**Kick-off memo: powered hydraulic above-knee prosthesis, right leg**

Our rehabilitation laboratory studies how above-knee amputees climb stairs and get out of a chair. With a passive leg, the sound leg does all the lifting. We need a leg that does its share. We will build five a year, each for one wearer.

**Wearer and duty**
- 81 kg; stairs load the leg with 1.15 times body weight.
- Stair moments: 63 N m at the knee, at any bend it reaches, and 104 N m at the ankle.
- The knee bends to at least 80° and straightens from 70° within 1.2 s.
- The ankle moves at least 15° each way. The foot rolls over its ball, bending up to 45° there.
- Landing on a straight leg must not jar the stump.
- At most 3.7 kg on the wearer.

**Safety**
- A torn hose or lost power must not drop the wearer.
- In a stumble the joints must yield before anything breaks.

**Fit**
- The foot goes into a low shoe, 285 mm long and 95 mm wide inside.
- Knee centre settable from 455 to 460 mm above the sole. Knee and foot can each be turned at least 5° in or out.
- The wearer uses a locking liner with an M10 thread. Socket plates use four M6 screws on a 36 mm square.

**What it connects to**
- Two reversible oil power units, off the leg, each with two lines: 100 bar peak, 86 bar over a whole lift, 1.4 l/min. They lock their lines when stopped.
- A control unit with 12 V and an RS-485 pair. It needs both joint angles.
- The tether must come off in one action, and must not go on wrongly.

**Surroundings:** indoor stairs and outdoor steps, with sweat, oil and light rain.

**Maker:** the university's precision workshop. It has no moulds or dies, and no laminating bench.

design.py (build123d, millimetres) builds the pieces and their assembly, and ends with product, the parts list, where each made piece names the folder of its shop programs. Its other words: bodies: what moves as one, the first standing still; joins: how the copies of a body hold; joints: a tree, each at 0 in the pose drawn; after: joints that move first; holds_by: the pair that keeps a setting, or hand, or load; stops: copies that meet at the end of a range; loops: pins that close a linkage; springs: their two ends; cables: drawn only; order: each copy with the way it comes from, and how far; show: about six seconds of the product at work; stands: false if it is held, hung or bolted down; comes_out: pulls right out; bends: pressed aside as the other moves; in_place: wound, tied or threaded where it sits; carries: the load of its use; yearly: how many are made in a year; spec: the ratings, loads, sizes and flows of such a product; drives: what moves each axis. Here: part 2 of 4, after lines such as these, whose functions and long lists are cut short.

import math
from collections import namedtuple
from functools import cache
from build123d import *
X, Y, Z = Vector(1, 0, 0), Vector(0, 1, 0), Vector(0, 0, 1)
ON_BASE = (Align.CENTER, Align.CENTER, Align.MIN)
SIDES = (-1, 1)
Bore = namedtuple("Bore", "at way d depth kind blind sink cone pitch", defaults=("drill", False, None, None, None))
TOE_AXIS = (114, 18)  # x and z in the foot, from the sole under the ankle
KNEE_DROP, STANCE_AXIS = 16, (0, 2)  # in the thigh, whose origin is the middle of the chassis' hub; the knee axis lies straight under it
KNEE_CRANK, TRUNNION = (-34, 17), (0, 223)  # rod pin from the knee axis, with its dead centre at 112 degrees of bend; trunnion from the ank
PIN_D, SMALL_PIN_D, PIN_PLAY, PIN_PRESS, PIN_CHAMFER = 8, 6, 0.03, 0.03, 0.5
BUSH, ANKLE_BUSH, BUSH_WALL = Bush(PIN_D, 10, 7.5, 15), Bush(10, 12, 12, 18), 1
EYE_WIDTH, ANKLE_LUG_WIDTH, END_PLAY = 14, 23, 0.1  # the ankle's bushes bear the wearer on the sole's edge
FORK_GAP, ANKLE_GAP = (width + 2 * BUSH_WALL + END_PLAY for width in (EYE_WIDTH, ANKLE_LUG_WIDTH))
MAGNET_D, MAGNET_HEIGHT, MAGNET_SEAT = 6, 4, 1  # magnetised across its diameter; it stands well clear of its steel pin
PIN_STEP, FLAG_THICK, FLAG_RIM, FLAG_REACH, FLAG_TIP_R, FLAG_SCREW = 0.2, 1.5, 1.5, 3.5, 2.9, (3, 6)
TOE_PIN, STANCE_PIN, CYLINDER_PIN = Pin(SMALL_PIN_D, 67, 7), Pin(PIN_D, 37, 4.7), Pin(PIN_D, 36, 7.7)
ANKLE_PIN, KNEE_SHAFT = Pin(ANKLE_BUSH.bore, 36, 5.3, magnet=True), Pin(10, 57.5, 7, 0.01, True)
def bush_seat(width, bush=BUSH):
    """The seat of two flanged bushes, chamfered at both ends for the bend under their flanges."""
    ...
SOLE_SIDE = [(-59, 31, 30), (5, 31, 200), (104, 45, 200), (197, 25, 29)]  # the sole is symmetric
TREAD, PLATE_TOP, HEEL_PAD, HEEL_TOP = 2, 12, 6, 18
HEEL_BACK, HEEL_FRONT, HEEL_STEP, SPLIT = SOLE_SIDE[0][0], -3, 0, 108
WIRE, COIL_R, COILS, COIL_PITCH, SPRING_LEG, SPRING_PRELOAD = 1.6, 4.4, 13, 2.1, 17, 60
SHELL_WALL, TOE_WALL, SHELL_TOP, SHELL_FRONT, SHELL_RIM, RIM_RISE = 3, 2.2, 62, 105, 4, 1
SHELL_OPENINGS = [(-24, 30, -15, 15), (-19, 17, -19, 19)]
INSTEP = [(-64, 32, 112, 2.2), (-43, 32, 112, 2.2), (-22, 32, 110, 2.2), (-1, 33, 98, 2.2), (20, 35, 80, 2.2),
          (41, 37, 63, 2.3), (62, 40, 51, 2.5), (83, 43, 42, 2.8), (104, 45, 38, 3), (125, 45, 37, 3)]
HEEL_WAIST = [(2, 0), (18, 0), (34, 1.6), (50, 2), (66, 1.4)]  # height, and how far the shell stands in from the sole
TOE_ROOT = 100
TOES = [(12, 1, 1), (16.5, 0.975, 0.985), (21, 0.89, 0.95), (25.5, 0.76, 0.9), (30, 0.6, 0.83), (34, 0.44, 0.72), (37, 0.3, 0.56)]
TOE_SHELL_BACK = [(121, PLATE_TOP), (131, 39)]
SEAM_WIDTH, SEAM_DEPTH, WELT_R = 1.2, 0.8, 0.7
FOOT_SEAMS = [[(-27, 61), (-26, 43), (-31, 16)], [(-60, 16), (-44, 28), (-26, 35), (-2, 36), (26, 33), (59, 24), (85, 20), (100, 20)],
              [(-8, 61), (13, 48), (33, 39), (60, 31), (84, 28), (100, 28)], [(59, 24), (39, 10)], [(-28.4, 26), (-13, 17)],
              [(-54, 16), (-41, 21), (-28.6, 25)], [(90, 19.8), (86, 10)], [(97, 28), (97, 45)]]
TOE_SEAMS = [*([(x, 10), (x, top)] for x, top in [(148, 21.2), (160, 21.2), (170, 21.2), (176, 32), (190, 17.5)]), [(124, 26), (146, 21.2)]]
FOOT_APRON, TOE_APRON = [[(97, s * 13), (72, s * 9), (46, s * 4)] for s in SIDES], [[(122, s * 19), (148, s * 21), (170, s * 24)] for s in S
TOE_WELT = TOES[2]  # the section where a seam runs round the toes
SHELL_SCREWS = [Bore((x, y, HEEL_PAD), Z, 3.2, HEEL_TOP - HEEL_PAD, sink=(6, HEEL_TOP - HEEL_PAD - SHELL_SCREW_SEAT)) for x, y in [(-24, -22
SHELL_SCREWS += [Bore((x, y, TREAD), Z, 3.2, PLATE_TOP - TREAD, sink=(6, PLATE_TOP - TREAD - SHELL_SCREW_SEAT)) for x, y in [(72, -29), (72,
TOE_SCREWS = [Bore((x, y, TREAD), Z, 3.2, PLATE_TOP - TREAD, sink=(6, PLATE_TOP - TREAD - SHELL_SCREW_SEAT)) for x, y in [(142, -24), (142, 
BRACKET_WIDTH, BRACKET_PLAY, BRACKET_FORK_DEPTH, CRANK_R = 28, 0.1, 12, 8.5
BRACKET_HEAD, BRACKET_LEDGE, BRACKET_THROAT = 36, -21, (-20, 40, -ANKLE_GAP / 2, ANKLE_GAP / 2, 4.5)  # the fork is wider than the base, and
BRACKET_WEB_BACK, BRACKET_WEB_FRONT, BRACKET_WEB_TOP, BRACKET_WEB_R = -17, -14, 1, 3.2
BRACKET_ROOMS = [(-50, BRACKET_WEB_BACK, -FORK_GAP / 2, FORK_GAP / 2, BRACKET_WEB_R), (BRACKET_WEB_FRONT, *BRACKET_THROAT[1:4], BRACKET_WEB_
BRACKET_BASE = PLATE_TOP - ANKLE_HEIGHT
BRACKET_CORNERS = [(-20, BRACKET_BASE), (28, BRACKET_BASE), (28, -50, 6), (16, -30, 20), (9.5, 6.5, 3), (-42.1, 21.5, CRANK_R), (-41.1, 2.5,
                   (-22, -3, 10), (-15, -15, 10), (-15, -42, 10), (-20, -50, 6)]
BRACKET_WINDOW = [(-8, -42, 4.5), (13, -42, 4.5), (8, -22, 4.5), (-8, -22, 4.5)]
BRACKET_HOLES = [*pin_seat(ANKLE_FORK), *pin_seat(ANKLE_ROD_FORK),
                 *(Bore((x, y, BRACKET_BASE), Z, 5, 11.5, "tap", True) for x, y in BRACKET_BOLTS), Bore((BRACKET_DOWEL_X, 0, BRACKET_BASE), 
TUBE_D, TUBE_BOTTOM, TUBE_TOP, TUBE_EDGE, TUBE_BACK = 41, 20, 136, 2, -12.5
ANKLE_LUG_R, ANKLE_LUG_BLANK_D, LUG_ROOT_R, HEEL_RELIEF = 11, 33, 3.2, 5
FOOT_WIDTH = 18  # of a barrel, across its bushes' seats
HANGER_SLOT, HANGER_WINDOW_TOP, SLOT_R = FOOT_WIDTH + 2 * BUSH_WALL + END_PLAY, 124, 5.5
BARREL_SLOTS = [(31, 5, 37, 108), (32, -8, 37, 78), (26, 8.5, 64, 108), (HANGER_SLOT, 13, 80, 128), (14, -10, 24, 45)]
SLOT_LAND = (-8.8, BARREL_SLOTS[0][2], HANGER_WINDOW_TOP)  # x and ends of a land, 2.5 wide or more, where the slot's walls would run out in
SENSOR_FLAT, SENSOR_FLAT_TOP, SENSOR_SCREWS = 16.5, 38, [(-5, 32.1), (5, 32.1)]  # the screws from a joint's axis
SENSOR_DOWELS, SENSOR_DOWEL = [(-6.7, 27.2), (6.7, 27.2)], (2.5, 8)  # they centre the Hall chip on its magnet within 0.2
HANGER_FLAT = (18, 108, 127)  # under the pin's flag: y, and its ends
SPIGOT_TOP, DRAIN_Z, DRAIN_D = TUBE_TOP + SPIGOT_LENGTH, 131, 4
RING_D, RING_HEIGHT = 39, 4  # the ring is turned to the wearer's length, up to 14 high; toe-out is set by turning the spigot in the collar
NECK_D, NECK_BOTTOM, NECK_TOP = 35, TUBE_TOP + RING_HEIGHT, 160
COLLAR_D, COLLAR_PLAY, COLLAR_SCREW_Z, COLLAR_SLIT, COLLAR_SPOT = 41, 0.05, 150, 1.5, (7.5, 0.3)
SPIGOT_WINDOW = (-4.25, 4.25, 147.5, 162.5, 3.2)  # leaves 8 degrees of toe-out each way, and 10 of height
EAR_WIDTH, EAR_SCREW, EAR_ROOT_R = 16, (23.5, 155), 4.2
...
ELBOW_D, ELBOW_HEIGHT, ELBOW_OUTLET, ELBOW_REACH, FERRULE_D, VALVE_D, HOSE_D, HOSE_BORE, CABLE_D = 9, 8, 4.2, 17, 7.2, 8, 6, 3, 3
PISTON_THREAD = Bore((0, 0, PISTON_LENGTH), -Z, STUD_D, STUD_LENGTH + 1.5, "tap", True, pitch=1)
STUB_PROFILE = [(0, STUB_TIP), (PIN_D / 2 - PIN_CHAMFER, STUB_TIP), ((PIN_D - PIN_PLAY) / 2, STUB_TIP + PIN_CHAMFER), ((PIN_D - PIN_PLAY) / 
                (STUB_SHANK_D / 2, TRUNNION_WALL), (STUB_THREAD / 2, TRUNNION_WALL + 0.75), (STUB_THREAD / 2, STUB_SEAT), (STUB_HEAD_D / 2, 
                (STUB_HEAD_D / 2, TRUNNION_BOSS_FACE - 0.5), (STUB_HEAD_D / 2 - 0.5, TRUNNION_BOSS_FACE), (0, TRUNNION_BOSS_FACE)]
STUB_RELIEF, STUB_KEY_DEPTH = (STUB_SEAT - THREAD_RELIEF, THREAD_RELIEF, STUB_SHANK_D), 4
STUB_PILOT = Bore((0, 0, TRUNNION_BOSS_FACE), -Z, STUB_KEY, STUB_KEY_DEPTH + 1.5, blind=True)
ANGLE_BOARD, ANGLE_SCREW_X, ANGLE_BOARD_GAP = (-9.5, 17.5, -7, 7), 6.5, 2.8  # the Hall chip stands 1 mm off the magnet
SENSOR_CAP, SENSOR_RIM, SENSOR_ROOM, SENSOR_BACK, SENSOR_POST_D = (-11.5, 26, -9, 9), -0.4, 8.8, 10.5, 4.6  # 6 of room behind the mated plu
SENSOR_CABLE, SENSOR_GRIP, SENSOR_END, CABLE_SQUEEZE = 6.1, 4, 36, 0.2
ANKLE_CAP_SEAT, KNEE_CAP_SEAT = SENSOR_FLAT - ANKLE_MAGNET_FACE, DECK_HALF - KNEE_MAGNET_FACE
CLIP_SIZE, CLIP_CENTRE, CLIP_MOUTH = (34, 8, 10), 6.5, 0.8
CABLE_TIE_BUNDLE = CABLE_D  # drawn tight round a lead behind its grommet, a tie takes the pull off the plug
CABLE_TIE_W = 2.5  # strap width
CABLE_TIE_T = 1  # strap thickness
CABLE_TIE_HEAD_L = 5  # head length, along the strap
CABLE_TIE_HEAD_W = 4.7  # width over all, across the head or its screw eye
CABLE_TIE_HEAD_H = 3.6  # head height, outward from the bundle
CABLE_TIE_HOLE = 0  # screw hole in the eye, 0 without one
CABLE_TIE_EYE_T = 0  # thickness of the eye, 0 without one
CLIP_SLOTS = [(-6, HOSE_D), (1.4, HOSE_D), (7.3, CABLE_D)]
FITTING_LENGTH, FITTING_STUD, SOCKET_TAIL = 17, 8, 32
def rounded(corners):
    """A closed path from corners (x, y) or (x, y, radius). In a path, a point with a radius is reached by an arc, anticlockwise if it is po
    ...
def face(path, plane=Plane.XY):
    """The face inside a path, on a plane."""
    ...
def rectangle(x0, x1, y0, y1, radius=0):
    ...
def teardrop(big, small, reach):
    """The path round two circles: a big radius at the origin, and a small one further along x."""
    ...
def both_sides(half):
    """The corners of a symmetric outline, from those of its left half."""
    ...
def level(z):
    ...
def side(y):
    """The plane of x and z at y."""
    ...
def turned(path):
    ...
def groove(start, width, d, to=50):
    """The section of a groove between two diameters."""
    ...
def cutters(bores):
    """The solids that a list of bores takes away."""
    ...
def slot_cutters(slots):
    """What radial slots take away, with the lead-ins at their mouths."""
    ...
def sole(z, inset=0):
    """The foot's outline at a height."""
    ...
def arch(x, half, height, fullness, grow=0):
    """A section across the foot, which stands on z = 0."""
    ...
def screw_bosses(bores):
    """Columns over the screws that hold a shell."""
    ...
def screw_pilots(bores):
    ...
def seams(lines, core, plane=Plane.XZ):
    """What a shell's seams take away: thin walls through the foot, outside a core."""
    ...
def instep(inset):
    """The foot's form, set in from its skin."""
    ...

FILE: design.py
def make_foot_shell():
    flank = [(-70, HEEL_TOP), (HEEL_STEP, HEEL_TOP), (HEEL_STEP + HEEL_TOP - PLATE_TOP, PLATE_TOP), (SHELL_FRONT, PLATE_TOP), (SHELL_FRONT, SHELL_TOP), (-70, SHELL_TOP)]
    core = instep(SEAM_DEPTH)
    with BuildPart() as room:
        add(instep(SHELL_WALL))
        add(screw_bosses(SHELL_SCREWS), mode=Mode.SUBTRACT)
    with BuildPart() as shell:
        loft([arch(*row) for row in INSTEP])
        extrude(arch(SHELL_FRONT - SHELL_RIM, *INSTEP[-2][1:], RIM_RISE), 2 * SHELL_RIM, dir=X)  # the rim of the open front
        loft([sole(*row) for row in HEEL_WAIST], mode=Mode.INTERSECT)
        extrude(face(flank, side(0)), 60, both=True, mode=Mode.INTERSECT)
        for seam in [*seams(FOOT_SEAMS, core), *seams(FOOT_APRON, core, Plane.XY)]:
            add(seam, mode=Mode.SUBTRACT)
        add(room.part, mode=Mode.SUBTRACT)
        for opening in SHELL_OPENINGS:
            extrude(face(rectangle(*opening, 1), level(HEEL_TOP)), SHELL_TOP, dir=Z, mode=Mode.SUBTRACT)
        add(screw_pilots(SHELL_SCREWS), mode=Mode.SUBTRACT)
    return shell.part


def toe_section(z, length, width, wall):
    """The front of the sole's outline, drawn in toward the root of the toes."""
    (_, ball, _), (tip, half, radius) = SOLE_SIDE[2:]
    length, width = length - wall / (tip - TOE_ROOT), width - 2 * wall / (ball + half)
    return face(rounded(both_sides([(TOE_ROOT, ball * width), (TOE_ROOT + (tip - TOE_ROOT) * length, half * width, radius * width * math.sqrt(length))])), level(z - wall))


def toes(inset):
    """The toes' form, set in from their skin."""
    with BuildPart() as form:
        loft([toe_section(*row, inset) for row in TOES])
    return form.part


def make_toe_shell():
    flank = [TOE_SHELL_BACK[0], (2 * SPLIT, PLATE_TOP), (2 * SPLIT, TOE_SHELL_BACK[1][1]), TOE_SHELL_BACK[1]]
    with BuildPart() as room:
        add(toes(TOE_WALL))
        add(screw_bosses(TOE_SCREWS), mode=Mode.SUBTRACT)
    path = Wire(toe_section(*TOE_WELT, 0).edges().sort_by(Axis.X)[1:])
    with BuildPart() as welt:
        with BuildSketch(Plane(path @ 0, z_dir=path % 0)):
            Circle(WELT_R)
        sweep(path=path)
    with BuildPart() as shell:
        add(toes(0))
        extrude(face(flank, side(0)), 60, both=True, mode=Mode.INTERSECT)
        add(welt.part, mode=Mode.SUBTRACT)
        for seam in [*seams(TOE_SEAMS, toes(SEAM_DEPTH)), *seams(TOE_APRON, toes(SEAM_DEPTH), Plane.XY)]:
            add(seam, mode=Mode.SUBTRACT)
        add(room.part, mode=Mode.SUBTRACT)
        add(screw_pilots(TOE_SCREWS), mode=Mode.SUBTRACT)
    return shell.part


def spring_leg_dip():
    """The angle at which a leg of the toe spring slopes down to its plate."""
    drop = TOE_AXIS[1] - PLATE_TOP - WIRE / 2
    return math.degrees(math.asin(drop / math.hypot(SPRING_LEG, COIL_R)) - math.atan2(COIL_R, SPRING_LEG))


def spring_coil():
    turns = COILS - 2 * spring_leg_dip() / 360
    return Edge.make_helix(COIL_PITCH, COIL_PITCH * turns, COIL_R).moved(Pos(0, 0, -COIL_PITCH * turns / 2) * Rot(0, 0, spring_leg_dip() - 90))


def spring_path():
    """The toe spring's centre line about z: a leg, the coils in half turns, a leg."""
    coil, legs = spring_coil(), []
    for end, tangent in [(coil @ 0, -(coil % 0)), (coil @ 1, coil % 1)]:
        way, knee = Vector(tangent.X, tangent.Y, 0).normalized(), end + tangent
        legs.append([Edge.make_bezier(end, knee, knee + way), Edge.make_line(knee + way, knee + way * (SPRING_LEG - 1))])
    halves = [coil.trim(k / (2 * COILS), (k + 1) / (2 * COILS)) for k in range(2 * COILS)]
    return Wire([*(edge.reversed(reconstruct=True) for edge in legs[0][::-1]), *halves, *legs[1]])


def make_toe_spring():
    path = spring_path()
    with BuildPart() as spring:
        with BuildSketch(Plane(path @ 0, z_dir=path % 0)):
            Circle(WIRE / 2)
        sweep(path=path, is_frenet=True)
    return spring.part


def make_foot_bracket():
    with BuildPart() as bracket:
        extrude(face(rounded(BRACKET_CORNERS), side(0)), BRACKET_HEAD / 2, both=True)
        extrude(face(rounded(BRACKET_WINDOW), side(0)), BRACKET_HEAD / 2, both=True, mode=Mode.SUBTRACT)
        for s in SIDES:
            extrude(face(rectangle(-50, 50, BRACKET_BASE, BRACKET_LEDGE), side(s * BRACKET_WIDTH / 2)), BRACKET_HEAD, dir=s * Y, mode=Mode.SUBTRACT)
        with Locations((0, 0, BRACKET_WEB_TOP)):
            Box(100, FORK_GAP, 50, align=ON_BASE, mode=Mode.SUBTRACT)
        extrude(face(rectangle(*BRACKET_THROAT), level(BRACKET_WEB_TOP)), 50, dir=Z, mode=Mode.SUBTRACT)
        for room in BRACKET_ROOMS:
            extrude(face(rectangle(*room), level(-BRACKET_FORK_DEPTH)), 50, dir=Z, mode=Mode.SUBTRACT)
        add(cutters(BRACKET_HOLES), mode=Mode.SUBTRACT)
    return bracket.part


# ---------------------------------------------------------------- pins
def flag(pin, play=0):
    return teardrop(pin.d / 2 + FLAG_RIM + play, FLAG_TIP_R + play, pin.d / 2 + FLAG_REACH)


def pin_lands(pin):
    """Diameter and ends of a pin's tip, journal and root; the flag's underside is z = 0."""
    return [(pin.d - PIN_STEP + PIN_PRESS, -pin.length, pin.grip - pin.length), (pin.d - pin.play, pin.grip - pin.length, -pin.grip), (pin.d + PIN_PRESS, -pin.grip, 0)]


def pin_holes(pin):
    """The hole in the flag, and the seat of a magnet."""
    return [Bore((pin.d / 2 + FLAG_REACH, 0, FLAG_THICK), -Z, 3.4, FLAG_THICK), *[Bore((0, 0, FLAG_THICK), -Z, MAGNET_D + 0.1, MAGNET_SEAT, "flat", True)] * pin.magnet]


def pivot_pin(pin):
    with BuildPart() as part:
        for d, start, end in pin_lands(pin):
            with Locations((0, 0, start)):
                Cylinder(d / 2, end - start, align=ON_BASE)
        chamfer(part.edges().sort_by(Axis.Z)[0], PIN_CHAMFER)
        extrude(face(flag(pin)), FLAG_THICK, dir=Z)
        add(cutters(pin_holes(pin)), mode=Mode.SUBTRACT)
    return part.part


def make_toe_pin():
    return pivot_pin(TOE_PIN)


def make_stance_pin():
    return pivot_pin(STANCE_PIN)


def make_ankle_pin():
    return pivot_pin(ANKLE_PIN)


def make_cylinder_pin():
    return pivot_pin(CYLINDER_PIN)


def make_knee_shaft():
    return pivot_pin(KNEE_SHAFT)


# ---------------------------------------------------------------- shank
def make_lower_shank():
    back = TUBE_BACK - TUBE_D
    relief = [(back, 0), (TUBE_BACK + HEEL_RELIEF, 0), (TUBE_BACK + HEEL_RELIEF, TUBE_BOTTOM), (TUBE_BACK, TUBE_BOTTOM + HEEL_RELIEF), (TUBE_BACK, HANGER_WINDOW_TOP - SLOT_R), (back, HANGER_WINDOW_TOP - SLOT_R)]
    lug = rounded([(TUBE_BACK, TUBE_BOTTOM + HEEL_RELIEF), (-ANKLE_LUG_R, 0), (-ANKLE_LUG_R, -ANKLE_LUG_R, ANKLE_LUG_R), (ANKLE_LUG_R, -ANKLE_LUG_R, ANKLE_LUG_R),
                   (ANKLE_LUG_R, TUBE_BOTTOM, LUG_ROOT_R), (ANKLE_LUG_R + LUG_ROOT_R, TUBE_BOTTOM), (ANKLE_LUG_R, TUBE_BOTTOM + HEEL_RELIEF)])
    with BuildPart() as shank:
        with Locations((0, 0, TUBE_BOTTOM)):
            Box(2 * TUBE_D, 2 * TUBE_D, SPIGOT_TOP, align=ON_BASE)
        extrude(face(relief, side(0)), TUBE_D, both=True, mode=Mode.SUBTRACT)  # the open back, and room for the bracket's arm
        extrude(face(lug, side(0)), ANKLE_LUG_WIDTH / 2, both=True)
        revolve(turned(rounded(TUBE_PROFILE)), Axis.Z, mode=Mode.INTERSECT)
        for width, floor, z0, z1 in BARREL_SLOTS:
            extrude(face(rectangle(-width / 2, width / 2, z0, z1, SLOT_R), Plane.YZ.offset(floor)), TUBE_D, dir=-X, mode=Mode.SUBTRACT)
        extrude(face(rectangle(back, *SLOT_LAND, SLOT_R), side(0)), TUBE_D, both=True, mode=Mode.SUBTRACT)
        for y, z0, z1 in [(SENSOR_FLAT, TUBE_BOTTOM, SENSOR_FLAT_TOP), HANGER_FLAT]:
            extrude(face(rectangle(-TUBE_D, TUBE_D, z0, z1), side(y)), TUBE_D, dir=Y, mode=Mode.SUBTRACT)
        extrude(face(rectangle(*SPIGOT_WINDOW), side(0)), TUBE_D, both=True, mode=Mode.SUBTRACT)
        add(cutters([SPIGOT_HOLE, *TUBE_HOLES]), mode=Mode.SUBTRACT)
    return shank.part


def make_height_ring():
    with BuildPart() as ring:
        with Locations((0, 0, TUBE_TOP)):
            Cylinder(RING_D / 2, RING_HEIGHT, align=ON_BASE)
        add(cutters([RING_BORE]), mode=Mode.SUBTRACT)
    return ring.part


def make_collar():
    with BuildPart() as collar:
        with BuildSketch(level(NECK_BOTTOM)) as plan:
            Circle(COLLAR_D / 2)
            Rectangle(COLLAR_D, EAR_WIDTH, align=(Align.MIN, Align.CENTER))
            fillet(plan.vertices().filter_by_position(Axis.X, 0, COLLAR_D / 2), EAR_ROOT_R)
        extrude(amount=COLLAR_D)
        extrude(face(rounded(EAR_CORNERS), side(0)), COLLAR_D, both=True, mode=Mode.INTERSECT)
        add(cutters(COLLAR_HOLES), mode=Mode.SUBTRACT)
        with Locations((COLLAR_D / 2, 0, NECK_TOP)):
            Box(COLLAR_D, COLLAR_SLIT, 2 * COLLAR_D, mode=Mode.SUBTRACT)
    return collar.part


def cradle_section(z, back, front, half, nose, nose_flat, tail, tail_flat):
    """Four flats, joined by quarter ellipses."""
    corners = [((front, nose_flat), (front, half), (front - nose, half)), ((back + tail, half), (back, half), (back, tail_flat))]
    corners += [tuple((x, -y) for x, y in corner[::-1]) for corner in corners[::-1]]
    arcs = [Edge.make_bezier(*((x, y, z) for x, y in corner), weights=[1, math.sqrt(0.5), 1]) for corner in corners]
    return Face(Wire([edge for arc, after in zip(arcs, arcs[1:] + arcs[:1]) for edge in (arc, Edge.make_line(arc @ 1, after @ 0))]))


def neck_section():
    """The neck's circle in eight arcs, which run up into the cradle's flats and corners."""
    angles = [12, 72, 108, 162, 198, 252, 288, 348, 372]
    return Face(Wire([Edge.make_circle(NECK_D / 2, level(NECK_TOP), a, b) for a, b in zip(angles, angles[1:])]))


def cradle_room(end):
    """The outline of the hollow, which widens above the trunnion."""
    (low, narrow), (middle, wide) = CRADLE_ROOM
    return rounded(both_sides([(low, narrow, 8), (middle, narrow), (middle + 12, wide, 8), (end, wide, 8)]))


def cradle_seams():
    """Each of the cradle's seams, as a run of points on its skin and the ways out of it."""
    rays = [[Axis((x, s * 50, z), -s * Y) for x, z, _ in (Edge.make_line(*SIDE_SEAM) @ (k / 16) for k in range(17))] for s in SIDES]
    rays += [[Axis((50, y, z), -X) for y, z, _ in (Edge.make_spline([Vector(point) for point in line]) @ (k / 16) for k in range(17))] for line in FRONT_SEAMS]
    runs = [[cradle_skin().find_intersection_points(ray)[0] for ray in row] for row in rays]
    for station, end, s in CRADLE_SEAMS:
        ring = cradle_section(*CRADLE_STATIONS[station]).outer_wire()
        run = [(ring @ t, (ring % t).cross(Z)) for t in (k / 80 for k in range(80)) if s * ((ring @ t).X - end) > 0]
        runs.append(sorted(run, key=lambda place: math.atan2(place[0].Y, s * (place[0].X - end))))
    return runs


def engraver_path(run):
    """The path of the ball that engraves a seam; it lifts off at the ends."""
    return Edge.make_spline([point + out * (ENGRAVER_D / 2 + (-ENGRAVED if 0 < k < len(run) - 1 else ENGRAVED)) for k, (point, out) in enumerate(run)])


@cache
def cradle_skin():
    with BuildPart() as boss:
        Cylinder(TRUNNION_BOSS_D / 2, 2 * TRUNNION_BOSS_FACE)
        fillet(boss.edges().filter_by(GeomType.CIRCLE), TRUNNION_BOSS_EDGE)
    with BuildPart() as skin:
        loft([neck_section(), *(cradle_section(*station) for station in CRADLE_STATIONS)], ruled=True)
        with Locations((0, 0, NECK_BOTTOM)):
            Cylinder(NECK_D / 2, NECK_TOP - NECK_BOTTOM, align=ON_BASE)
        add(Pos(TRUNNION[0], 0, TRUNNION[1]) * Rot(90, 0, 0) * boss.part)
        extrude(face(rounded(CRADLE_TRIM), side(0)), 2 * CHEEK_OUTER, both=True, mode=Mode.INTERSECT)
    return skin.part


def make_shin_cradle():
    skin = cradle_skin()
    with BuildPart() as cradle:
        add(skin)
        for path in map(engraver_path, cradle_seams()):
            with BuildSketch(Plane(path @ 0, z_dir=path % 0)):
                Circle(ENGRAVER_D / 2)
            sweep(path=path, mode=Mode.SUBTRACT)
        for end, height in [(STOP_WEB_START, 0), (200, STOP_WEB_HEIGHT)]:
            extrude(face(cradle_room(end), FLOOR.offset(height)), 60, dir=FLOOR.z_dir, mode=Mode.SUBTRACT)
        extrude(face(rectangle(-STOP_WEB_RAMP, STOP_WEB_RAMP, -CHEEK_INNER, CHEEK_INNER), CHIN), 30, both=True, mode=Mode.SUBTRACT)  # for the chassis' lobe
        for start, end in CRADLE_CHANNELS:
            extrude(face(rectangle(start, end, -CHANNEL_HALF, CHANNEL_HALF, SLOT_R), FLOOR), CHANNEL_DEPTH, dir=-FLOOR.z_dir, mode=Mode.SUBTRACT)
        for pocket, depth in [(NOTCH, CHIN_GAP), (EXTENSION_BUMPER, EXTENSION_THICK)]:
            extrude(face(rectangle(*pocket), CHIN.offset(-depth)), 40, dir=CHIN.z_dir, mode=Mode.SUBTRACT)
        extrude(face(rectangle(-110, NECK_SLIT_END, -NECK_SLIT / 2, NECK_SLIT / 2, NECK_SLIT / 2), FLOOR.offset(10)), 30, dir=FLOOR.z_dir, mode=Mode.SUBTRACT)  # lets the collar squeeze the neck
        with BuildSketch(Plane(FLOOR.location * side(CHEEK_INNER).location)):  # the window for the grommets
            SlotCenterPoint(*((x, GROMMET_HEIGHT) for x in GROMMETS[1:]), GROMMET_WINDOW)
        extrude(amount=CRADLE_SIDE, dir=Y, mode=Mode.SUBTRACT)
        add(cutters(CRADLE_HOLES), mode=Mode.SUBTRACT)
    return cradle.part


def make_trunnion_stub():
    with BuildPart() as stub:
        revolve(turned(STUB_PROFILE), Axis.Z)
        revolve(groove(*STUB_RELIEF), Axis.Z, mode=Mode.SUBTRACT)
        add(cutters([STUB_PILOT]), mode=Mode.SUBTRACT)
        with BuildSketch(level(TRUNNION_BOSS_FACE)):
            RegularPolygon((STUB_KEY + 0.06) / 2, 6, major_radius=False)
        extrude(amount=-STUB_KEY_DEPTH, mode=Mode.SUBTRACT)
    return stub.part


# ---------------------------------------------------------------- knee
def from_knee(reach, drop, slope):
    """A point of the thigh, from the knee axis along a line that slopes down to the front, and so far under that line."""
    x, _, z = Vector(reach, 0, -drop).rotate(Axis.Y, slope)
    return x, z - KNEE_DROP


def cap_front():
    """The centre and the radius of the knee cap's round front."""
    *top, radius = CAP_FRONT[0]
    chin = Vector(from_knee(CHIN_REACH, 0, CHIN_SLOPE))
    half = (Vector(top) - chin) / 2
    return chin + half + Z.cross(half).normalized() * math.sqrt(radius ** 2 - half.length ** 2), radius

def make_knee_chassis():
    knee, (pin_x, pin_z), heel = (0, -KNEE_DROP), ROD_PIN, from_knee(-HEEL_REACH, HEEL_DROP, FLOOR_LEAN)
    to_heel = Vector(heel) - Vector(ROD_PIN)
    lug_x, lug_z, _ = Vector(ROD_PIN) + (to_heel.normalized() * CRANK_R).rotate(Axis.Z, -math.degrees(math.acos(CRANK_R / to_heel.length)))
    flank = [(2 * HUB_R, DECK_BOTTOM), (0, DECK_BOTTOM), (0, pin_z + CRANK_R), (pin_x, pin_z + CRANK_R), (lug_x, lug_z, CRANK_R), heel, from_knee(0, HEEL_DROP, FLOOR_LEAN), (2 * HUB_R, -LOBE_R)]
    (cap_x, cap_z, _), cap_r = cap_front()
    with BuildPart() as corners, Locations(Pos(cap_x, 0, cap_z) * Rot(90, 0, 180)):  # what rounding takes off the edges of the knee cap
        Cylinder(cap_r + 1, CAP_WIDTH + 2)
        add(Solid.revolve(turned(rounded(both_sides([(0, CAP_WIDTH / 2), (cap_r, CAP_WIDTH / 2, CAP_EDGE)]))), 360, Axis.Z), mode=Mode.SUBTRACT)
        Cylinder(cap_r - CAP_EDGE, CAP_WIDTH + 2, mode=Mode.SUBTRACT)
    with BuildPart() as chassis:
        extrude(face(rounded(HUB_CORNERS), side(0)), HUB_HALF, both=True)
        fillet(chassis.edges().filter_by(Plane.XZ), HUB_EDGE)
        for outline, root_r, half, mode in [(flank, LOBE_ROOT_R, DECK_HALF, Mode.INTERSECT), ([(0, DECK_BOTTOM), knee, from_knee(CHIN_REACH, 0, CHIN_SLOPE), *CAP_FRONT], CAP_ROOT_R, CAP_WIDTH / 2, Mode.ADD)]:
            with BuildSketch(side(0)) as sketch:  # the body, then the knee cap; each is rounded into the lobe
                add(face(outline))
                with Locations(knee):
                    Circle(LOBE_R)
                fillet(sketch.vertices().sort_by_distance((LOBE_R if mode == Mode.ADD else -LOBE_R, -KNEE_DROP - HEEL_DROP, 0))[0], root_r)
            extrude(amount=half, both=True, mode=mode)
        add(corners.part, mode=Mode.SUBTRACT)
        for s in SIDES:
            for recess, depth in [(RECESS, RECESS_DEPTH), (PANEL, PANEL_DEPTH)]:
                extrude(face(rectangle(*recess), side(s * (HUB_HALF - depth))), depth, dir=s * Y, mode=Mode.SUBTRACT)
        for fork in (STANCE_FORK, KNEE_ROD_FORK):
            extrude(face(flag(fork.pin, FLAG_PLAY), Plane(fork.at, fork.flag, Y)), FLAG_THICK, dir=Y, mode=Mode.SUBTRACT)
        extrude(face(rectangle(DECK_BACK, DECK_FRONT, DECK_BOTTOM, DECK_TOP), side(0)), DECK_HALF, both=True)
        extrude(face(rectangle(*TONGUE_POCKET), level(TONGUE_FLOOR)), HEAD_TOP, dir=Z, mode=Mode.SUBTRACT)
        extrude(face(rectangle(2 * pin_x, ROD_SLOT_END, -FORK_GAP / 2, FORK_GAP / 2, 4.5), level(ROD_SLOT_TOP)), 3 * HUB_R, dir=-Z, mode=Mode.SUBTRACT)
        with BuildSketch(level(BUFFER_FLOOR)):
            SlotCenterPoint((BUFFERS[0][0], 0), BUFFERS[1], BUFFER_ROOM)
        extrude(amount=DECK_TOP, mode=Mode.SUBTRACT)
        add(cutters(CHASSIS_HOLES), mode=Mode.SUBTRACT)
    return chassis.part


def make_thrust_plate():
    """Lies between the chassis and a cheek; the cheek's screw stands in its tail."""
    tail = math.hypot(*CHEEK_SCREW)
    with BuildPart() as plate:
        extrude(face(teardrop(THRUST_R, THRUST_TAIL_R, tail)), THRUST, dir=Z)
        Hole((SHAFT_D + 0.4) / 2)
        with Locations((tail, 0)):
            Hole(4.4 / 2)
    return plate.part


def make_stance_buffer():
    """A solid pad of polyurethane, 95 Shore A."""
    with BuildPart() as buffer:
        Cylinder(BUFFER_D / 2, BUFFER_HEIGHT, align=ON_BASE)
    return buffer.part


def make_extension_bumper():
    with BuildPart() as bumper:
        with BuildSketch():
            add(face(rectangle(*EXTENSION_BUMPER)))
            offset(amount=PLUG_PRESS / 2)
        extrude(amount=EXTENSION_THICK)
    return bumper.part


def make_flexion_bumper():
    with BuildPart() as bumper:
        Cylinder((FLEXION_BUMPER[0] + PLUG_PRESS) / 2, FLEXION_BUMPER[1], align=ON_BASE)
    return bumper.part


def make_knee_head():
    x, z = STANCE_AXIS
    tongue = rounded([(x - TONGUE_R, HEAD_UNDER), (x - TONGUE_R, z - TONGUE_R, TONGUE_R), (x + TONGUE_R, z - TONGUE_R, TONGUE_R), (x + TONGUE_R, HEAD_UNDER)])
    with BuildPart() as head:
        revolve(turned(rounded(HEAD_PROFILE)), Axis.Z)
        extrude(face(rectangle(-HEAD_D, SKIRT_BACK, -HEAD_D, HEAD_D), level(HEAD_UNDER)), HEAD_UNDER, dir=-Z, mode=Mode.SUBTRACT)
        extrude(face(rectangle(*LAND_ENDS, -HEAD_D, HEAD_D), HEAD_LAND), HEAD_UNDER, dir=-HEAD_LAND.z_dir, mode=Mode.SUBTRACT)
        extrude(face(tongue, side(0)), TONGUE_WIDTH / 2, both=True)
        add(cutters(HEAD_HOLES), mode=Mode.SUBTRACT)
        add(slot_cutters(HEAD_SLOTS), mode=Mode.SUBTRACT)
    return head.part


# ---------------------------------------------------------------- socket
def make_socket_adapter():
    with BuildPart() as adapter:
        revolve(turned([(0, ADAPTER_ENDS[0]), *ADAPTER_PROFILE, (0, ADAPTER_ENDS[1])]), Axis.Z)
        add(cutters(ADAPTER_HOLES), mode=Mode.SUBTRACT)
    return adapter.part


def make_socket_anchor():
    with BuildPart() as anchor:
        revolve(turned([(0, SOCKET_FLOOR), *ANCHOR_PROFILE, (0, ANCHOR_TOP)]), Axis.Z)
        add(cutters(ANCHOR_HOLES), mode=Mode.SUBTRACT)
        add(slot_cutters(ANCHOR_SLOTS), mode=Mode.SUBTRACT)
    return anchor.part


def socket_end(inset, bottom, top, step):
    """Half the socket's end cap, set in by a wall: a flat, a round shoulder, and a step in at the crease."""
    dome, crease = SOCKET_DOME - inset, SOCKET_CREASE - SEAM_WIDTH / 2
    flat = SOCKET_R - SOCKET_DOME + math.sqrt(dome ** 2 - (SOCKET_CREASE - bottom) ** 2)
    return turned([(0, bottom), (flat, bottom), (SOCKET_R - inset, crease, dome), (SOCKET_R - inset - step, crease), (SOCKET_R - inset - step, top), (0, top)])


def wall_section(top, flare):
    """The socket's wall from the crease up: a cone, a flare, and a full round lip."""
    up, out, lip = Y.rotate(Axis.Z, -SOCKET_TAPER), X.rotate(Axis.Z, -SOCKET_TAPER), X.rotate(Axis.Z, -SOCKET_TAPER - flare)
    foot = Vector(SOCKET_R, SOCKET_CREASE + SEAM_WIDTH / 2)
    bend = foot + up * (top - foot.Y - SOCKET_WALL / 2 - (FLARE_R + SOCKET_WALL / 2) * (out - lip).Y) / up.Y
    centre = bend + out * FLARE_R
    path = [(foot,), (bend,), (centre - lip * FLARE_R, -FLARE_R), (centre - lip * (FLARE_R + SOCKET_WALL), SOCKET_WALL / 2), (bend - out * SOCKET_WALL, FLARE_R + SOCKET_WALL), (foot - X * SOCKET_WALL,)]
    return turned([(point.X, point.Y, *radius) for point, *radius in path])


def round_the_brim(section):
    """Sections all round the socket, each made from the brim's height and flare there; the last is the first again."""
    brim = Edge.make_spline([Vector(row) for row in BRIM], [X, X])
    sections = [section(top, flare).rotate(Axis.Z, turn) for turn, top, flare in (brim @ (k / BRIM_SECTIONS) for k in range(BRIM_SECTIONS))]
    return sections + sections[:1]


def make_socket():
    with BuildPart() as pad:  # for the manifold
        with Locations(MANIFOLD_PLACE * Pos(0, -8, 0)):
            Box(MANIFOLD_PAD, 16, MANIFOLD_HEIGHT)
        revolve(liner_section(-SOCKET_WALL / 2, SOCKET_FLOOR, SOCKET_TOP), Axis.Z, mode=Mode.SUBTRACT)
    with BuildPart() as socket:
        revolve(socket_end(0, SOCKET_BOTTOM, SOCKET_CREASE + SOCKET_WALL, SEAM_DEPTH), Axis.Z)
        revolve(socket_end(SOCKET_WALL + SEAM_DEPTH, SOCKET_FLOOR, SOCKET_TOP, 0), Axis.Z, mode=Mode.SUBTRACT)
        loft(round_the_brim(wall_section))
        add(pad.part)
        add(cutters([Bore((0, 0, SOCKET_BOTTOM), Z, ADAPTER_STEM_D + 0.4, SOCKET_FLOOR - SOCKET_BOTTOM, cone=ADAPTER_STEM_D + 1.4),
                     *(Bore((x, y, SOCKET_FLOOR), -Z, ANCHOR_INSERT[0] + 1, ANCHOR_INSERT[1] + 1, "flat", True) for x, y in ANCHOR_BOLTS)]), mode=Mode.SUBTRACT)
        add([MANIFOLD_PLACE * hole for hole in cutters([Bore((x, 0, 0), -Y, MANIFOLD_INSERT[0] + 1, MANIFOLD_INSERT[1] + 1, "flat", True) for x in MANIFOLD_SCREWS])], mode=Mode.SUBTRACT)
        add([LOCK_PLACE * hole for hole in cutters([Bore((0, LOCK_D / 2, LATCH_Z), Y, BUTTON_D + 1, SOCKET_R)])], mode=Mode.SUBTRACT)
    return socket.part


def liner_section(inset, bottom, top):
    low, high = (SOCKET_R - SOCKET_WALL - inset + (z - SOCKET_CREASE) * math.tan(math.radians(SOCKET_TAPER)) for z in (bottom, top))
    return turned(rounded([(0, bottom), (low, bottom, LINER_END_R), (high, top), (0, top)]))


def make_liner():
    with BuildPart() as liner:
        revolve(liner_section(0, LINER_BOTTOM, SOCKET_TOP), Axis.Z)
        revolve(liner_section(LINER_WALL, LINER_BOTTOM + LINER_PAD, SOCKET_TOP + 1), Axis.Z, mode=Mode.SUBTRACT)
        loft(round_the_brim(lambda top, _: groove(top + LINER_OVER, 100, 2 * SOCKET_R, 4 * SOCKET_R)), mode=Mode.SUBTRACT)
        with Locations((0, 0, LINER_BOTTOM)):
            Cylinder(RATCHET_STUD[0] / 2, RATCHET_STUD[1] + 1, align=ON_BASE, mode=Mode.SUBTRACT)
    return liner.part


def make_manifold():
    """Joins the leg's four hoses and its signal cable to the lines from the power units."""
    with BuildPart() as manifold:
        extrude(face(rounded(MANIFOLD_CORNERS)), MANIFOLD_HEIGHT / 2, both=True)
        add(cutters(MANIFOLD_HOLES), mode=Mode.SUBTRACT)
    return manifold.part


# ---------------------------------------------------------------- cylinders
def chamber_end(ram):
    return ram.floor + PISTON_LENGTH + ram.stroke


def ports(ram):
    return [ram.floor + PORT_OFFSET, chamber_end(ram) - PORT_OFFSET]


def under_bore(ram, sizes):
    """Start, width and diameter of a groove."""
    return *sizes[:2], ram.bore - sizes[2]


def port_seat(ram):
    return ram.bore / 2 + PORT_WALL


def mouth_radius(ram):
    return ram.thread / 2 + MOUTH_WALL


def barrel_outside(ram):
    """A barrel has a round foot, and the ankle's steps up from it. From the upper port on it is thicker, round the gland's thread."""
    r, mouth, swell = ram.outside / 2, mouth_radius(ram), port_pads(ram)[1][0]
    step = [(ram.foot, ram.flats), (r - 0.5, ram.flats), (r, ram.flats + 0.5)] if r > ram.foot else []
    return [(math.sqrt(ram.foot ** 2 - BARREL_END ** 2), BARREL_END), (ram.foot, 0, ram.foot), *step, (r, swell), (mouth, swell), (mouth, ram.end - 0.3), (mouth - 0.3, ram.end)]


def barrel_mouth(ram):
    """The recess for the gland, from the barrel's end inward, with a lead-in for the seals."""
    deep = ram.end - GLAND_THREAD_LENGTH - 1.5
    return [(ram.thread / 2, ram.end), (ram.thread / 2, deep), (ram.bore / 2 + 0.5, deep), (ram.bore / 2, deep - 1.5)]


def port_relief(ram):
    """The bore widens at the upper port, so that the piston's seal doesn't pass the port's edge."""
    z, r = ports(ram)[1], ram.bore / 2
    return [(r, z + 4), (r + PORT_RELIEF, z + 2.7), (r + PORT_RELIEF, z - 2.7), (r, z - 4)]


def barrel_relief(ram):
    return barrel_mouth(ram)[1][1], THREAD_RELIEF, ram.thread + 0.4


def port_pads(ram):
    return [(z - PORT_PAD / 2, z + PORT_PAD / 2) for z in ports(ram)]


def port_pad_outline(ram, r):
    """A pad gives each port's thread its length; its flanks run into the barrel at a tangent."""
    corner = Vector(-port_seat(ram), PORT_PAD / 2)
    x, y, _ = (corner.normalized() * r).rotate(Axis.Z, -math.degrees(math.acos(r / corner.length)))
    return [(corner.X, corner.Y), (corner.X, -corner.Y), (x, -y), (x, y)]


def barrel_holes(ram):
    return [*bush_seat(FOOT_WIDTH), *(Bore((-port_seat(ram), 0, z), X, PORT_THREAD, PORT_WALL + 0.5, "tap", pitch=0.5) for z in ports(ram))]


def barrel(ram):
    with BuildPart() as part:
        revolve(turned([(0, BARREL_END), *barrel_outside(ram), (0, ram.end)]), Axis.Z)
        for (start, _), r in zip(port_pads(ram), (ram.outside / 2, mouth_radius(ram))):
            extrude(face(port_pad_outline(ram, r), level(start)), PORT_PAD, dir=Z)
        revolve(turned([(0, ram.end), *barrel_mouth(ram), *port_relief(ram), (ram.bore / 2, ram.floor), (0, ram.floor)]), Axis.Z, mode=Mode.SUBTRACT)
        revolve(groove(*barrel_relief(ram), ram.thread - 1), Axis.Z, mode=Mode.SUBTRACT)
        for s in SIDES:
            extrude(face(rectangle(-ram.outside, ram.outside, -ram.outside, ram.flats), side(s * FOOT_WIDTH / 2)), ram.outside, dir=s * Y, mode=Mode.SUBTRACT)
        add(cutters(barrel_holes(ram)), mode=Mode.SUBTRACT)
    return part.part


def make_knee_barrel():
    return barrel(KNEE_RAM)


def make_ankle_barrel():
    return barrel(ANKLE_RAM)


def gland_outside(ram):
    """From the nose, which ends the piston's stroke, to the flange; z = 0 is where the thread begins."""
    tip, nose, top = chamber_end(ram) - ram.end + GLAND_THREAD_LENGTH, ram.bore / 2 - 0.02, GLAND_THREAD_LENGTH + GLAND_FLANGE
    return [(nose - 0.4, tip), (nose, tip + 0.6), (nose, 0), (ram.thread / 2, 1), (ram.thread / 2, GLAND_THREAD_LENGTH),
            (ram.outside / 2, GLAND_THREAD_LENGTH), (ram.outside / 2, top - 1.2), (ram.outside / 2 - 1.2, top)]


def gland_relief(ram):
    return GLAND_THREAD_LENGTH - THREAD_RELIEF, THREAD_RELIEF, ram.thread - 1.6


def gland_bore(ram):
    (_, tip), *_, (_, top) = gland_outside(ram)
    return Bore((0, 0, tip), Z, ROD_D, top - tip, "ream")


def gland(ram):
    outside = gland_outside(ram)
    with BuildPart() as part:
        revolve(turned([(0, outside[0][1]), *outside, (0, outside[-1][1])]), Axis.Z)
        add(cutters([gland_bore(ram)]), mode=Mode.SUBTRACT)
        for section in (groove(*under_bore(ram, GLAND_SEAL)), groove(*gland_relief(ram)), groove(*ROD_SEAL, ROD_D - 1), groove(*WIPER, ROD_D - 1)):
            revolve(section, Axis.Z, mode=Mode.SUBTRACT)
        Box(2 * ram.outside, ram.outside - 2 * GLAND_FLAT, 100, mode=Mode.INTERSECT)  # for a spanner
    return part.part


def make_knee_gland():
    return gland(KNEE_RAM)


def make_ankle_gland():
    return gland(ANKLE_RAM)


def piston_profile(ram):
    r = (ram.bore - PISTON_PLAY) / 2
    half = [(0, 0), (r - PISTON_STEP, 0), (r - PISTON_STEP, PISTON_NOSE - PISTON_STEP), (r, PISTON_NOSE)]
    return half + [(x, PISTON_LENGTH - z) for x, z in half[::-1]]


def relief_place(ram):
    """The relief valve in its piston: z runs from the face that carries the wearer to the other."""
    return Plane((0, RELIEF_OFFSET, PISTON_LENGTH * ram.pulls), X, -Z if ram.pulls else Z)


def piston_holes(ram):
    """The rod's thread, and the relief valve's thread, spring room and seat."""
    mouth, way = relief_place(ram).offset(PISTON_LENGTH).origin, -relief_place(ram).z_dir
    return [PISTON_THREAD, Bore(mouth, way, RELIEF_SCREW[0], RELIEF_SCREW[1] + 1.5, "tap", True), Bore(mouth, way, RELIEF_BORE, PISTON_LENGTH - RELIEF_FLOOR, "flat", True),
            Bore(mouth, way, RELIEF_SEAT_D, PISTON_LENGTH)]


def piston(ram):
    with BuildPart() as part:
        revolve(turned(piston_profile(ram)), Axis.Z)
        for sizes in (PISTON_SEAL, PISTON_GUIDE):
            revolve(groove(*under_bore(ram, sizes)), Axis.Z, mode=Mode.SUBTRACT)
        add(cutters(piston_holes(ram)), mode=Mode.SUBTRACT)
        Box(ram.bore, *PISTON_SLOT, align=ON_BASE, mode=Mode.SUBTRACT)  # takes a driver, and lets oil under the piston
    return part.part


def make_knee_piston():
    return piston(KNEE_RAM)


def make_ankle_piston():
    return piston(ANKLE_RAM)


def make_relief_spring():
    return sleeve(RELIEF_SPRING_D - 2 * RELIEF_WIRE, RELIEF_SPRING_D, 0, RELIEF_FITTED)


def rod_length(ram):
    return ram.shut - ram.eye - ram.floor - PISTON_LENGTH


def rod_end():
    """One end of a rod, from the stud's tip past the lead-in for the seals; the shoulder is z = 0."""
    r = (ROD_D - ROD_PLAY) / 2
    return [(STUD_D / 2 - 0.6, -STUD_LENGTH), (STUD_D / 2, 0.6 - STUD_LENGTH), (STUD_D / 2, 0), (r - 0.5, 0), (r, 1.4)]


def rod(ram):
    length, root = rod_length(ram), (STUD_NECK_D + THREAD_RELIEF) / 2
    with BuildPart() as part:
        revolve(turned([(0, -STUD_LENGTH), *rod_end(), *((r, length - z) for r, z in rod_end()[::-1]), (0, length + STUD_LENGTH)]), Axis.Z)
        for z0, z1 in [(-THREAD_RELIEF, 0), (length, length + THREAD_RELIEF)]:
            revolve(turned([(ROD_D, z0), (ROD_D, z1), (root, z1), (root, z0, THREAD_RELIEF / 2)]), Axis.Z, mode=Mode.SUBTRACT)
    return part.part


def make_knee_rod():
    return rod(KNEE_RAM)


def make_ankle_rod():
    return rod(ANKLE_RAM)


def eye_outside(ram):
    neck, crown = EYE_NECK_D / 2, EYE_R - 0.5
    return [(neck - 0.5, -ram.eye), (neck, 0.5 - ram.eye), (neck, -math.sqrt(EYE_R ** 2 - neck ** 2)), (EYE_R, 0, EYE_R), (math.sqrt(EYE_R ** 2 - crown ** 2), crown, EYE_R)]


def eye_holes(ram):
    return [Bore((0, 0, -ram.eye), Z, STUD_D, STUD_LENGTH + 1.5, "tap", True, pitch=1), *bush_seat(EYE_WIDTH)]


def rod_eye(ram):
    outside = eye_outside(ram)
    with BuildPart() as eye:
        revolve(turned([(0, -ram.eye), *outside, (0, outside[-1][1])]), Axis.Z)
        for s in SIDES:
            extrude(face(rectangle(-2 * EYE_R, 2 * EYE_R, EYE_FLAT_END, 2 * EYE_R), side(s * EYE_WIDTH / 2)), EYE_R, dir=s * Y, mode=Mode.SUBTRACT)
            extrude(face(rectangle(-EYE_R, EYE_R, -ram.eye, EYE_SPANNER[1] - ram.eye), side(s * EYE_SPANNER[0] / 2)), EYE_R, dir=s * Y, mode=Mode.SUBTRACT)
        add(cutters(eye_holes(ram)), mode=Mode.SUBTRACT)
    return eye.part


def make_knee_rod_eye():
    return rod_eye(KNEE_RAM)


def make_ankle_rod_eye():
    return rod_eye(ANKLE_RAM)


# ---------------------------------------------------------------- boards, their caps and the hose clips
def make_shin_board():
    with BuildPart() as board:
        extrude(face(rectangle(-BOARD_LENGTH / 2, BOARD_LENGTH / 2, -BOARD_WIDTH / 2, BOARD_WIDTH / 2, 2)), BOARD_THICK, dir=Z)
        with GridLocations(BOARD_PITCH, 0, 2, 1):
            Hole(2.7 / 2)
    return board.part


def make_angle_board():
    with BuildPart() as board:
        extrude(face(rectangle(*ANGLE_BOARD, 2)), BOARD_THICK, dir=Z)
        with GridLocations(2 * ANGLE_SCREW_X, 0, 2, 1):
            Hole(2.4 / 2)
    return board.part


def cover_section(x, inset):
    """The hood's roof runs parallel to the shin's axis."""
    rise, half = (x - COVER_ENDS[0]) * math.tan(math.radians(FLOOR_LEAN)) - inset, COVER_HALF - inset
    return face([(half, 0), (-half, 0), *((max(-half, min(y, half)), height + rise) for y, height in COVER_ROOF)], Plane.YZ.offset(x))


def cover_outline(grow):
    return face(rectangle(COVER_ENDS[0] - grow, COVER_ENDS[1] + grow, -COVER_HALF - grow, COVER_HALF + grow))


def make_board_cover():
    with BuildPart() as cover:
        loft([cover_section(x, 0) for x in COVER_ENDS])
        with BuildSketch():  # a tab at each end
            SlotCenterPoint((BOARD_MIDDLE, 0), COVER_SCREWS[1], 9)
        extrude(amount=COVER_TAB)
        loft([cover_section(x - s * COVER_WALL, COVER_WALL) for s, x in zip(SIDES, COVER_ENDS)], mode=Mode.SUBTRACT)
        extrude(cover_outline(2 * GASKET_LAP), GASKET_GAP, dir=Z, mode=Mode.SUBTRACT)
        with Locations(*COVER_SCREWS):
            Hole(3.4 / 2)
        add(cutters([Bore((x, COVER_HALF, GROMMET_HEIGHT), -Y, GROMMET_HOLE, COVER_WALL) for x in GROMMETS]), mode=Mode.SUBTRACT)
    return cover.part


def make_cover_gasket():
    """Closed-cell nitrile foam, drawn before it is squeezed."""
    with BuildPart() as gasket:
        extrude(cover_outline(GASKET_LAP), GASKET_THICK, dir=Z)
        extrude(cover_outline(GASKET_LAP - GASKET_WIDTH), GASKET_THICK, dir=Z, mode=Mode.SUBTRACT)
    return gasket.part


def cap_holes(seat):
    """The holes for a cap's dowels."""
    return [Bore((x, y, seat), Z, SENSOR_DOWEL[0] + 0.02, SENSOR_BACK - seat) for y, x in SENSOR_DOWELS]


def sensor_cap(foot, seat):
    """A tray over an angle board. z = 0 is the magnet's face; the foot begins at a value of x and reaches down to its seat."""
    x0, x1, y0, y1 = SENSOR_CAP
    board_back = ANGLE_BOARD_GAP + BOARD_THICK
    with BuildPart() as cap:
        for start, corner, z in [(x0, 4, SENSOR_RIM), (foot, 2, seat)]:
            extrude(face(rectangle(start, SENSOR_END, y0, y1, corner), level(z)), SENSOR_BACK - z, dir=Z)
        extrude(face(rectangle(x0 + 1.6, x1 - 1.6, y0 + 1.6, y1 - 1.6, 2.4), level(SENSOR_RIM)), SENSOR_ROOM - SENSOR_RIM, dir=Z, mode=Mode.SUBTRACT)
        with Locations((0, 0, board_back)), GridLocations(2 * ANGLE_SCREW_X, 0, 2, 1):
            Cylinder(SENSOR_POST_D / 2, SENSOR_ROOM - board_back, align=ON_BASE)
        with Locations((x1 - 2, 0, SENSOR_CABLE)):  # the lead is pressed in from the open side, with its plug on, and gripped
            Box(30, CABLE_D - CLIP_MOUTH, 30, align=(Align.MIN, Align.CENTER, Align.MAX), mode=Mode.SUBTRACT)
        add(cutters([Bore((x1 - 2, 0, SENSOR_CABLE), X, CABLE_D - CABLE_SQUEEZE, 30), *cap_holes(seat),
                     *(Bore((s * ANGLE_SCREW_X, 0, board_back), Z, 1.7, SENSOR_ROOM - board_back + 0.9, "flat", True) for s in SIDES),
                     *(Bore((x, y, SENSOR_BACK), -Z, 3.4, SENSOR_BACK - seat, sink=(6, SENSOR_BACK - seat - SENSOR_GRIP)) for y, x in SENSOR_SCREWS)]), mode=Mode.SUBTRACT)
    return cap.part


def make_ankle_sensor_cap():
    return sensor_cap(TUBE_BOTTOM - 0.5, ANKLE_CAP_SEAT)


def make_knee_sensor_cap():
    return sensor_cap(KNEE_DROP + DECK_BOTTOM, KNEE_CAP_SEAT)


def make_hose_clip():
    length, width, height = CLIP_SIZE
    with BuildPart() as clip:
        extrude(face(rectangle(-length / 2, length / 2, -width / 2, width / 2, 2)), height, dir=Z)
        for x, d in CLIP_SLOTS:
            with Locations((x, 0, CLIP_CENTRE)):
                Cylinder((d + 0.2) / 2, width, rotation=(90, 0, 0), mode=Mode.SUBTRACT)
                Box(d - CLIP_MOUTH, width, height, align=ON_BASE, mode=Mode.SUBTRACT)
        add(cutters([Bore((s * CLIP_SCREW_PITCH, 0, height), -Z, 3.4, height, sink=(6, height - SENSOR_GRIP)) for s in SIDES]), mode=Mode.SUBTRACT)
    return clip.part


# ---------------------------------------------------------------- bought parts
def hexagon(across, z):
    return level(z) * Face(Wire.make_polygon([(across / math.sqrt(3) * math.cos(k * math.pi / 3), across / math.sqrt(3) * math.sin(k * math.pi / 3)) for k in range(6)]))


KEY = {2.5: 2, 3: 2.5, 4: 3, 5: 4, 6: 5, 10: 8}


@cache
def cap_screw(d, length):  # ISO 4762
    head = {2.5: 4.5, 3: 5.5, 4: 7, 5: 8.5}[d] / 2
    with BuildPart() as screw:
        revolve(turned([(0, -length), (0.4 * d, -length), (d / 2, 0.1 * d - length), (d / 2, 0), (head, 0), (head, 0.9 * d), (head - 0.1 * d, d), (0, d)]), Axis.Z)
        extrude(hexagon(KEY[d], d), 0.55 * d, dir=-Z, mode=Mode.SUBTRACT)
    return screw.part


@cache
def countersunk_screw(d, length):  # ISO 10642
    head = round(2.24 * d, 1) / 2
    with BuildPart() as screw:
        revolve(turned([(0, -length), (0.4 * d, -length), (d / 2, 0.1 * d - length), (d / 2, d / 2 - head), (head, 0), (0, 0)]), Axis.Z)
        extrude(hexagon({5: 3, 6: 4, 10: 6}[d], 0), 0.44 * d, dir=-Z, mode=Mode.SUBTRACT)
    return screw.part


@cache
def button_screw(d, length):  # ISO 7380
    head, height = 0.95 * d, 0.55 * d
    with BuildPart() as screw:
        revolve(turned([(0, -length), (0.4 * d, -length), (d / 2, 0.1 * d - length), (d / 2, 0), (head, 0), (head, 0.15 * height), (0.42 * d, height, d), (0, height)]), Axis.Z)
        extrude(hexagon({3: 2}[d], height), 0.35 * d, dir=-Z, mode=Mode.SUBTRACT)
    return screw.part


@cache
def hollow_screw(d, length):
    """A lock screw whose hexagon goes right through, and passes the oil."""
    with BuildPart() as screw:
        Cylinder(d / 2, length, align=ON_BASE)
        chamfer(screw.edges().filter_by(GeomType.CIRCLE), 0.3)
        extrude(hexagon(d / 2, 0), length, dir=Z, mode=Mode.SUBTRACT)
    return screw.part


@cache
def tapping_screw(d, length):
    head, height = 0.95 * d, 0.83 * d
    with BuildPart() as screw:
        revolve(turned([(0, -length), (0.1 * d, -length), (d / 2, 0.8 * d - length), (d / 2, 0), (head, 0), (head, 0.58 * height), (0.65 * head, height), (0, height)]), Axis.Z)
        with Locations((0, 0, height)), PolarLocations(0, 2, angular_range=180):
            Box(d, 0.2 * d, height, mode=Mode.SUBTRACT)
    return screw.part


@cache
def sleeve(inner, outer, start, end):
    """A plain ring: bush, washer, guide ring or heat-set insert."""
    with BuildPart() as ring:
        revolve(groove(start, end - start, inner, outer), Axis.Z)
    return ring.part


@cache
def dowel(d, length):  # ISO 2338, and the magnets
    with BuildPart() as pin:
        Cylinder(d / 2, length, align=ON_BASE)
        chamfer(pin.edges().filter_by(GeomType.CIRCLE), min(0.1 * d, 0.08 * length))
    return pin.part


def make_relief_ball():
    with BuildPart() as ball:
        Sphere(RELIEF_BALL_D / 2)
    return ball.part


@cache
def o_ring(bore, cord):
    with BuildPart() as ring:
        Torus((bore + cord) / 2, cord / 2)
    return ring.part

@cache
def guide_ring(ram):
    _, width, d = under_bore(ram, PISTON_GUIDE)
    with BuildPart() as ring:
        revolve(groove(0.1 - width / 2, width - 0.2, d, ram.bore - 0.04), Axis.Z, 352)
    return ring.part


def slide_ring(ram):
    half = PISTON_SEAL[1] / 2 - 0.1
    return sleeve(ram.bore - 2 * SLIDE_RING, ram.bore, -half, half)


@cache
def flanged_bush(size):
    low, inner, outer = BUSH_WALL - size.length, size.bore / 2, size.outside / 2
    with BuildPart() as bush:
        revolve(turned(rounded([(inner, low), (outer - 0.2, low), (outer, low + 0.6), (outer, 0), (size.flange / 2, 0), (size.flange / 2, BUSH_WALL), (inner, BUSH_WALL, 0.6)])), Axis.Z)
    return bush.part


@cache
def make_needle_cup():
    with BuildPart() as cup:
        Cylinder(NEEDLE_D / 2, NEEDLE_LENGTH)
        fillet(cup.edges().filter_by(GeomType.CIRCLE), 0.4)
        Cylinder(NEEDLE_D / 2 - 0.5, NEEDLE_LENGTH - 1, mode=Mode.SUBTRACT)
        Cylinder(SHAFT_D / 2 + 0.3, NEEDLE_LENGTH, mode=Mode.SUBTRACT)
    return cup.part


@cache
def make_needles():
    middle = (SHAFT_D + 1.5) / 2
    with BuildPart() as needles:
        revolve(groove(0.6 - NEEDLE_LENGTH / 2, NEEDLE_LENGTH - 1.2, 2 * middle - 0.6, 2 * middle + 0.75), Axis.Z)  # the cage
        with PolarLocations(middle, 18):
            Cylinder(0.74, NEEDLE_LENGTH - 2.2)
    return needles.part


@cache
def make_wiper():
    """Its lips point toward -z, and are drawn a little into rod and groove."""
    inner, outer, top = ROD_D / 2 - 0.25, WIPER[2] / 2 + 0.2, WIPER[1] / 2
    middle, tip = (inner + outer) / 2, 0.3 - top
    with BuildPart() as seal:
        revolve(turned([(inner + 0.35, top), (inner, tip + 0.5), (inner + 0.4, tip), (middle - 0.4, tip), (middle, 0), (middle + 0.4, tip),
                        (outer - 0.4, tip), (outer, tip + 0.5), (outer - 0.3, top)]), Axis.Z)
    return seal.part


@cache
def port_elbow(outlet_d):
    """Swivel elbow with a captive sealing washer, crimped to its hose; its outlet points along x, and may hold a valve."""
    stud = PORT_STUD
    with BuildPart() as elbow:
        revolve(turned([(0, -stud), (PORT_THREAD / 2, -stud), (PORT_THREAD / 2, 0), (ELBOW_D / 2, 0), (ELBOW_D / 2, ELBOW_HEIGHT - 0.6), (ELBOW_D / 2 - 0.6, ELBOW_HEIGHT), (0, ELBOW_HEIGHT)]), Axis.Z)
        with BuildSketch(Plane((0, 0, ELBOW_OUTLET), z_dir=X)):
            Circle(FERRULE_D / 2 - 0.5)
        extrude(amount=ELBOW_REACH)
        with BuildSketch(Plane((ELBOW_REACH, 0, ELBOW_OUTLET), z_dir=X)):
            Circle(outlet_d / 2)
        extrude(amount=-10)
        extrude(hexagon(4, ELBOW_HEIGHT), 1.5, dir=-Z, mode=Mode.SUBTRACT)
        add(cutters([Bore((0, 0, -stud), Z, PORT_BORE, stud + ELBOW_OUTLET), Bore((ELBOW_REACH, 0, ELBOW_OUTLET), -X, HOSE_BORE, ELBOW_REACH + HOSE_BORE / 2)]), mode=Mode.SUBTRACT)
    return elbow.part


@cache
def hose_fitting(coupling):
    """M8 x 1 stud with a captive seal: a hose's end, which turns in its crimped ferrule, or a nipple of the multi-coupling."""
    r = 3.5
    shape = [(r, FITTING_LENGTH - 1), (r - 1, FITTING_LENGTH)] if coupling else [(r, FITTING_LENGTH)]
    with BuildPart() as fitting:
        revolve(turned([(HOSE_BORE / 2, -FITTING_STUD), (4, -FITTING_STUD), (4, 0), (r, 0), *shape, (HOSE_BORE / 2, FITTING_LENGTH)]), Axis.Z)
        extrude(hexagon(10, 0), 4, dir=Z)
        Cylinder(HOSE_BORE / 2, 2 * FITTING_LENGTH, mode=Mode.SUBTRACT)
    return fitting.part


def make_signal_socket():
    """Its glued shrink boot takes the pull of the trunk off the solder ends."""
    with BuildPart() as socket:
        revolve(turned([(0, -SOCKET_TAIL), (2, -SOCKET_TAIL), (3.5, -20), (3.5, -12), (5, -12), (5, 0), (6.5, 0), (6.5, 3), (4, 3), (4, -4), (2.7, -4), (2.7, 2.5), (0, 2.5)]), Axis.Z)
        with Locations((0, 0, 2.5)), PolarLocations(1.75, 4, 45):
            Cylinder(0.5, 8, mode=Mode.SUBTRACT)
    return socket.part


@cache
def make_grommet():
    bore, neck, rim, flange = 2.5, GROMMET_HOLE / 2, GROMMET_FLANGE[0] / 2, GROMMET_FLANGE[1]
    skin = [(GROMMET_PIERCED / 2, flange), (GROMMET_PIERCED / 2, flange - GROMMET_SKIN), (bore, flange - GROMMET_SKIN)]
    with BuildPart() as grommet:
        revolve(turned(rounded([*skin, (bore, -COVER_WALL - flange), (rim, -COVER_WALL - flange, 0.7), (rim, -COVER_WALL), (neck, -COVER_WALL), (neck, 0), (rim, 0), (rim, flange, 0.7)])), Axis.Z)
    return grommet.part


def make_cable_tie_tie():
    r = CABLE_TIE_BUNDLE / 2
    with BuildPart() as tie:
        with Locations((-r - CABLE_TIE_T / 2, 0, -r - CABLE_TIE_HEAD_H / 2)):
            Box(CABLE_TIE_HEAD_L, CABLE_TIE_HEAD_W, CABLE_TIE_HEAD_H)
            fillet(tie.edges().filter_by(Axis.Z), CABLE_TIE_HEAD_L / 5)
            fillet(tie.faces().sort_by(Axis.Z)[0].edges(), CABLE_TIE_T / 3)
            Box(CABLE_TIE_T * 2, CABLE_TIE_W + 0.6, CABLE_TIE_HEAD_H, mode=Mode.SUBTRACT)  # the slot for the tail
            Box(CABLE_TIE_T, CABLE_TIE_W, CABLE_TIE_HEAD_H)  # the tail, cut flush
        with BuildSketch(Plane.XZ):  # the strap leaves the head sideways and comes back down into it
            Circle(r + CABLE_TIE_T)
            with Locations((-(r + CABLE_TIE_T) / 2, -(r + CABLE_TIE_T) / 2)):
                Rectangle(r + CABLE_TIE_T, r + CABLE_TIE_T)
            Circle(r, mode=Mode.SUBTRACT)
            with Locations((-r / 2, -r / 2)):
                Rectangle(r, r, mode=Mode.SUBTRACT)
        extrude(amount=CABLE_TIE_W / 2, both=True)
        if CABLE_TIE_HOLE:  # the screw eye below the head, its back flush with the head's side, so that the tail runs along the wall
            with BuildSketch(Plane((-r - CABLE_TIE_T / 2 - CABLE_TIE_HEAD_L / 2, 0, -r - CABLE_TIE_HEAD_H - CABLE_TIE_HOLE), (0, 1, 0), (1, 0, 0))):
                Circle(CABLE_TIE_HOLE)
                with Locations((0, CABLE_TIE_HOLE / 2 + 0.5)):
                    Rectangle(1.4 * CABLE_TIE_HOLE, CABLE_TIE_HOLE + 1)
                Circle(CABLE_TIE_HOLE / 2, mode=Mode.SUBTRACT)
            extrude(amount=CABLE_TIE_EYE_T)
    return tie.part


def latch(play=0, travel=0):
    """The lock's plunger, stem and button, along y."""
    r, stem = (BUTTON_D + play) / 2, (6 + play) / 2
    path = [(0, -9 - travel), (r, -9 - travel), (r, 14), (stem, 14), (stem, BUTTON_ENDS[0]), (r, BUTTON_ENDS[0]), (r, BUTTON_ENDS[1], 2), (0, BUTTON_ENDS[1])]
    return Plane((0, 0, LATCH_Z), z_dir=Y) * Solid.revolve(turned(rounded(path)), 360, Axis.Z)
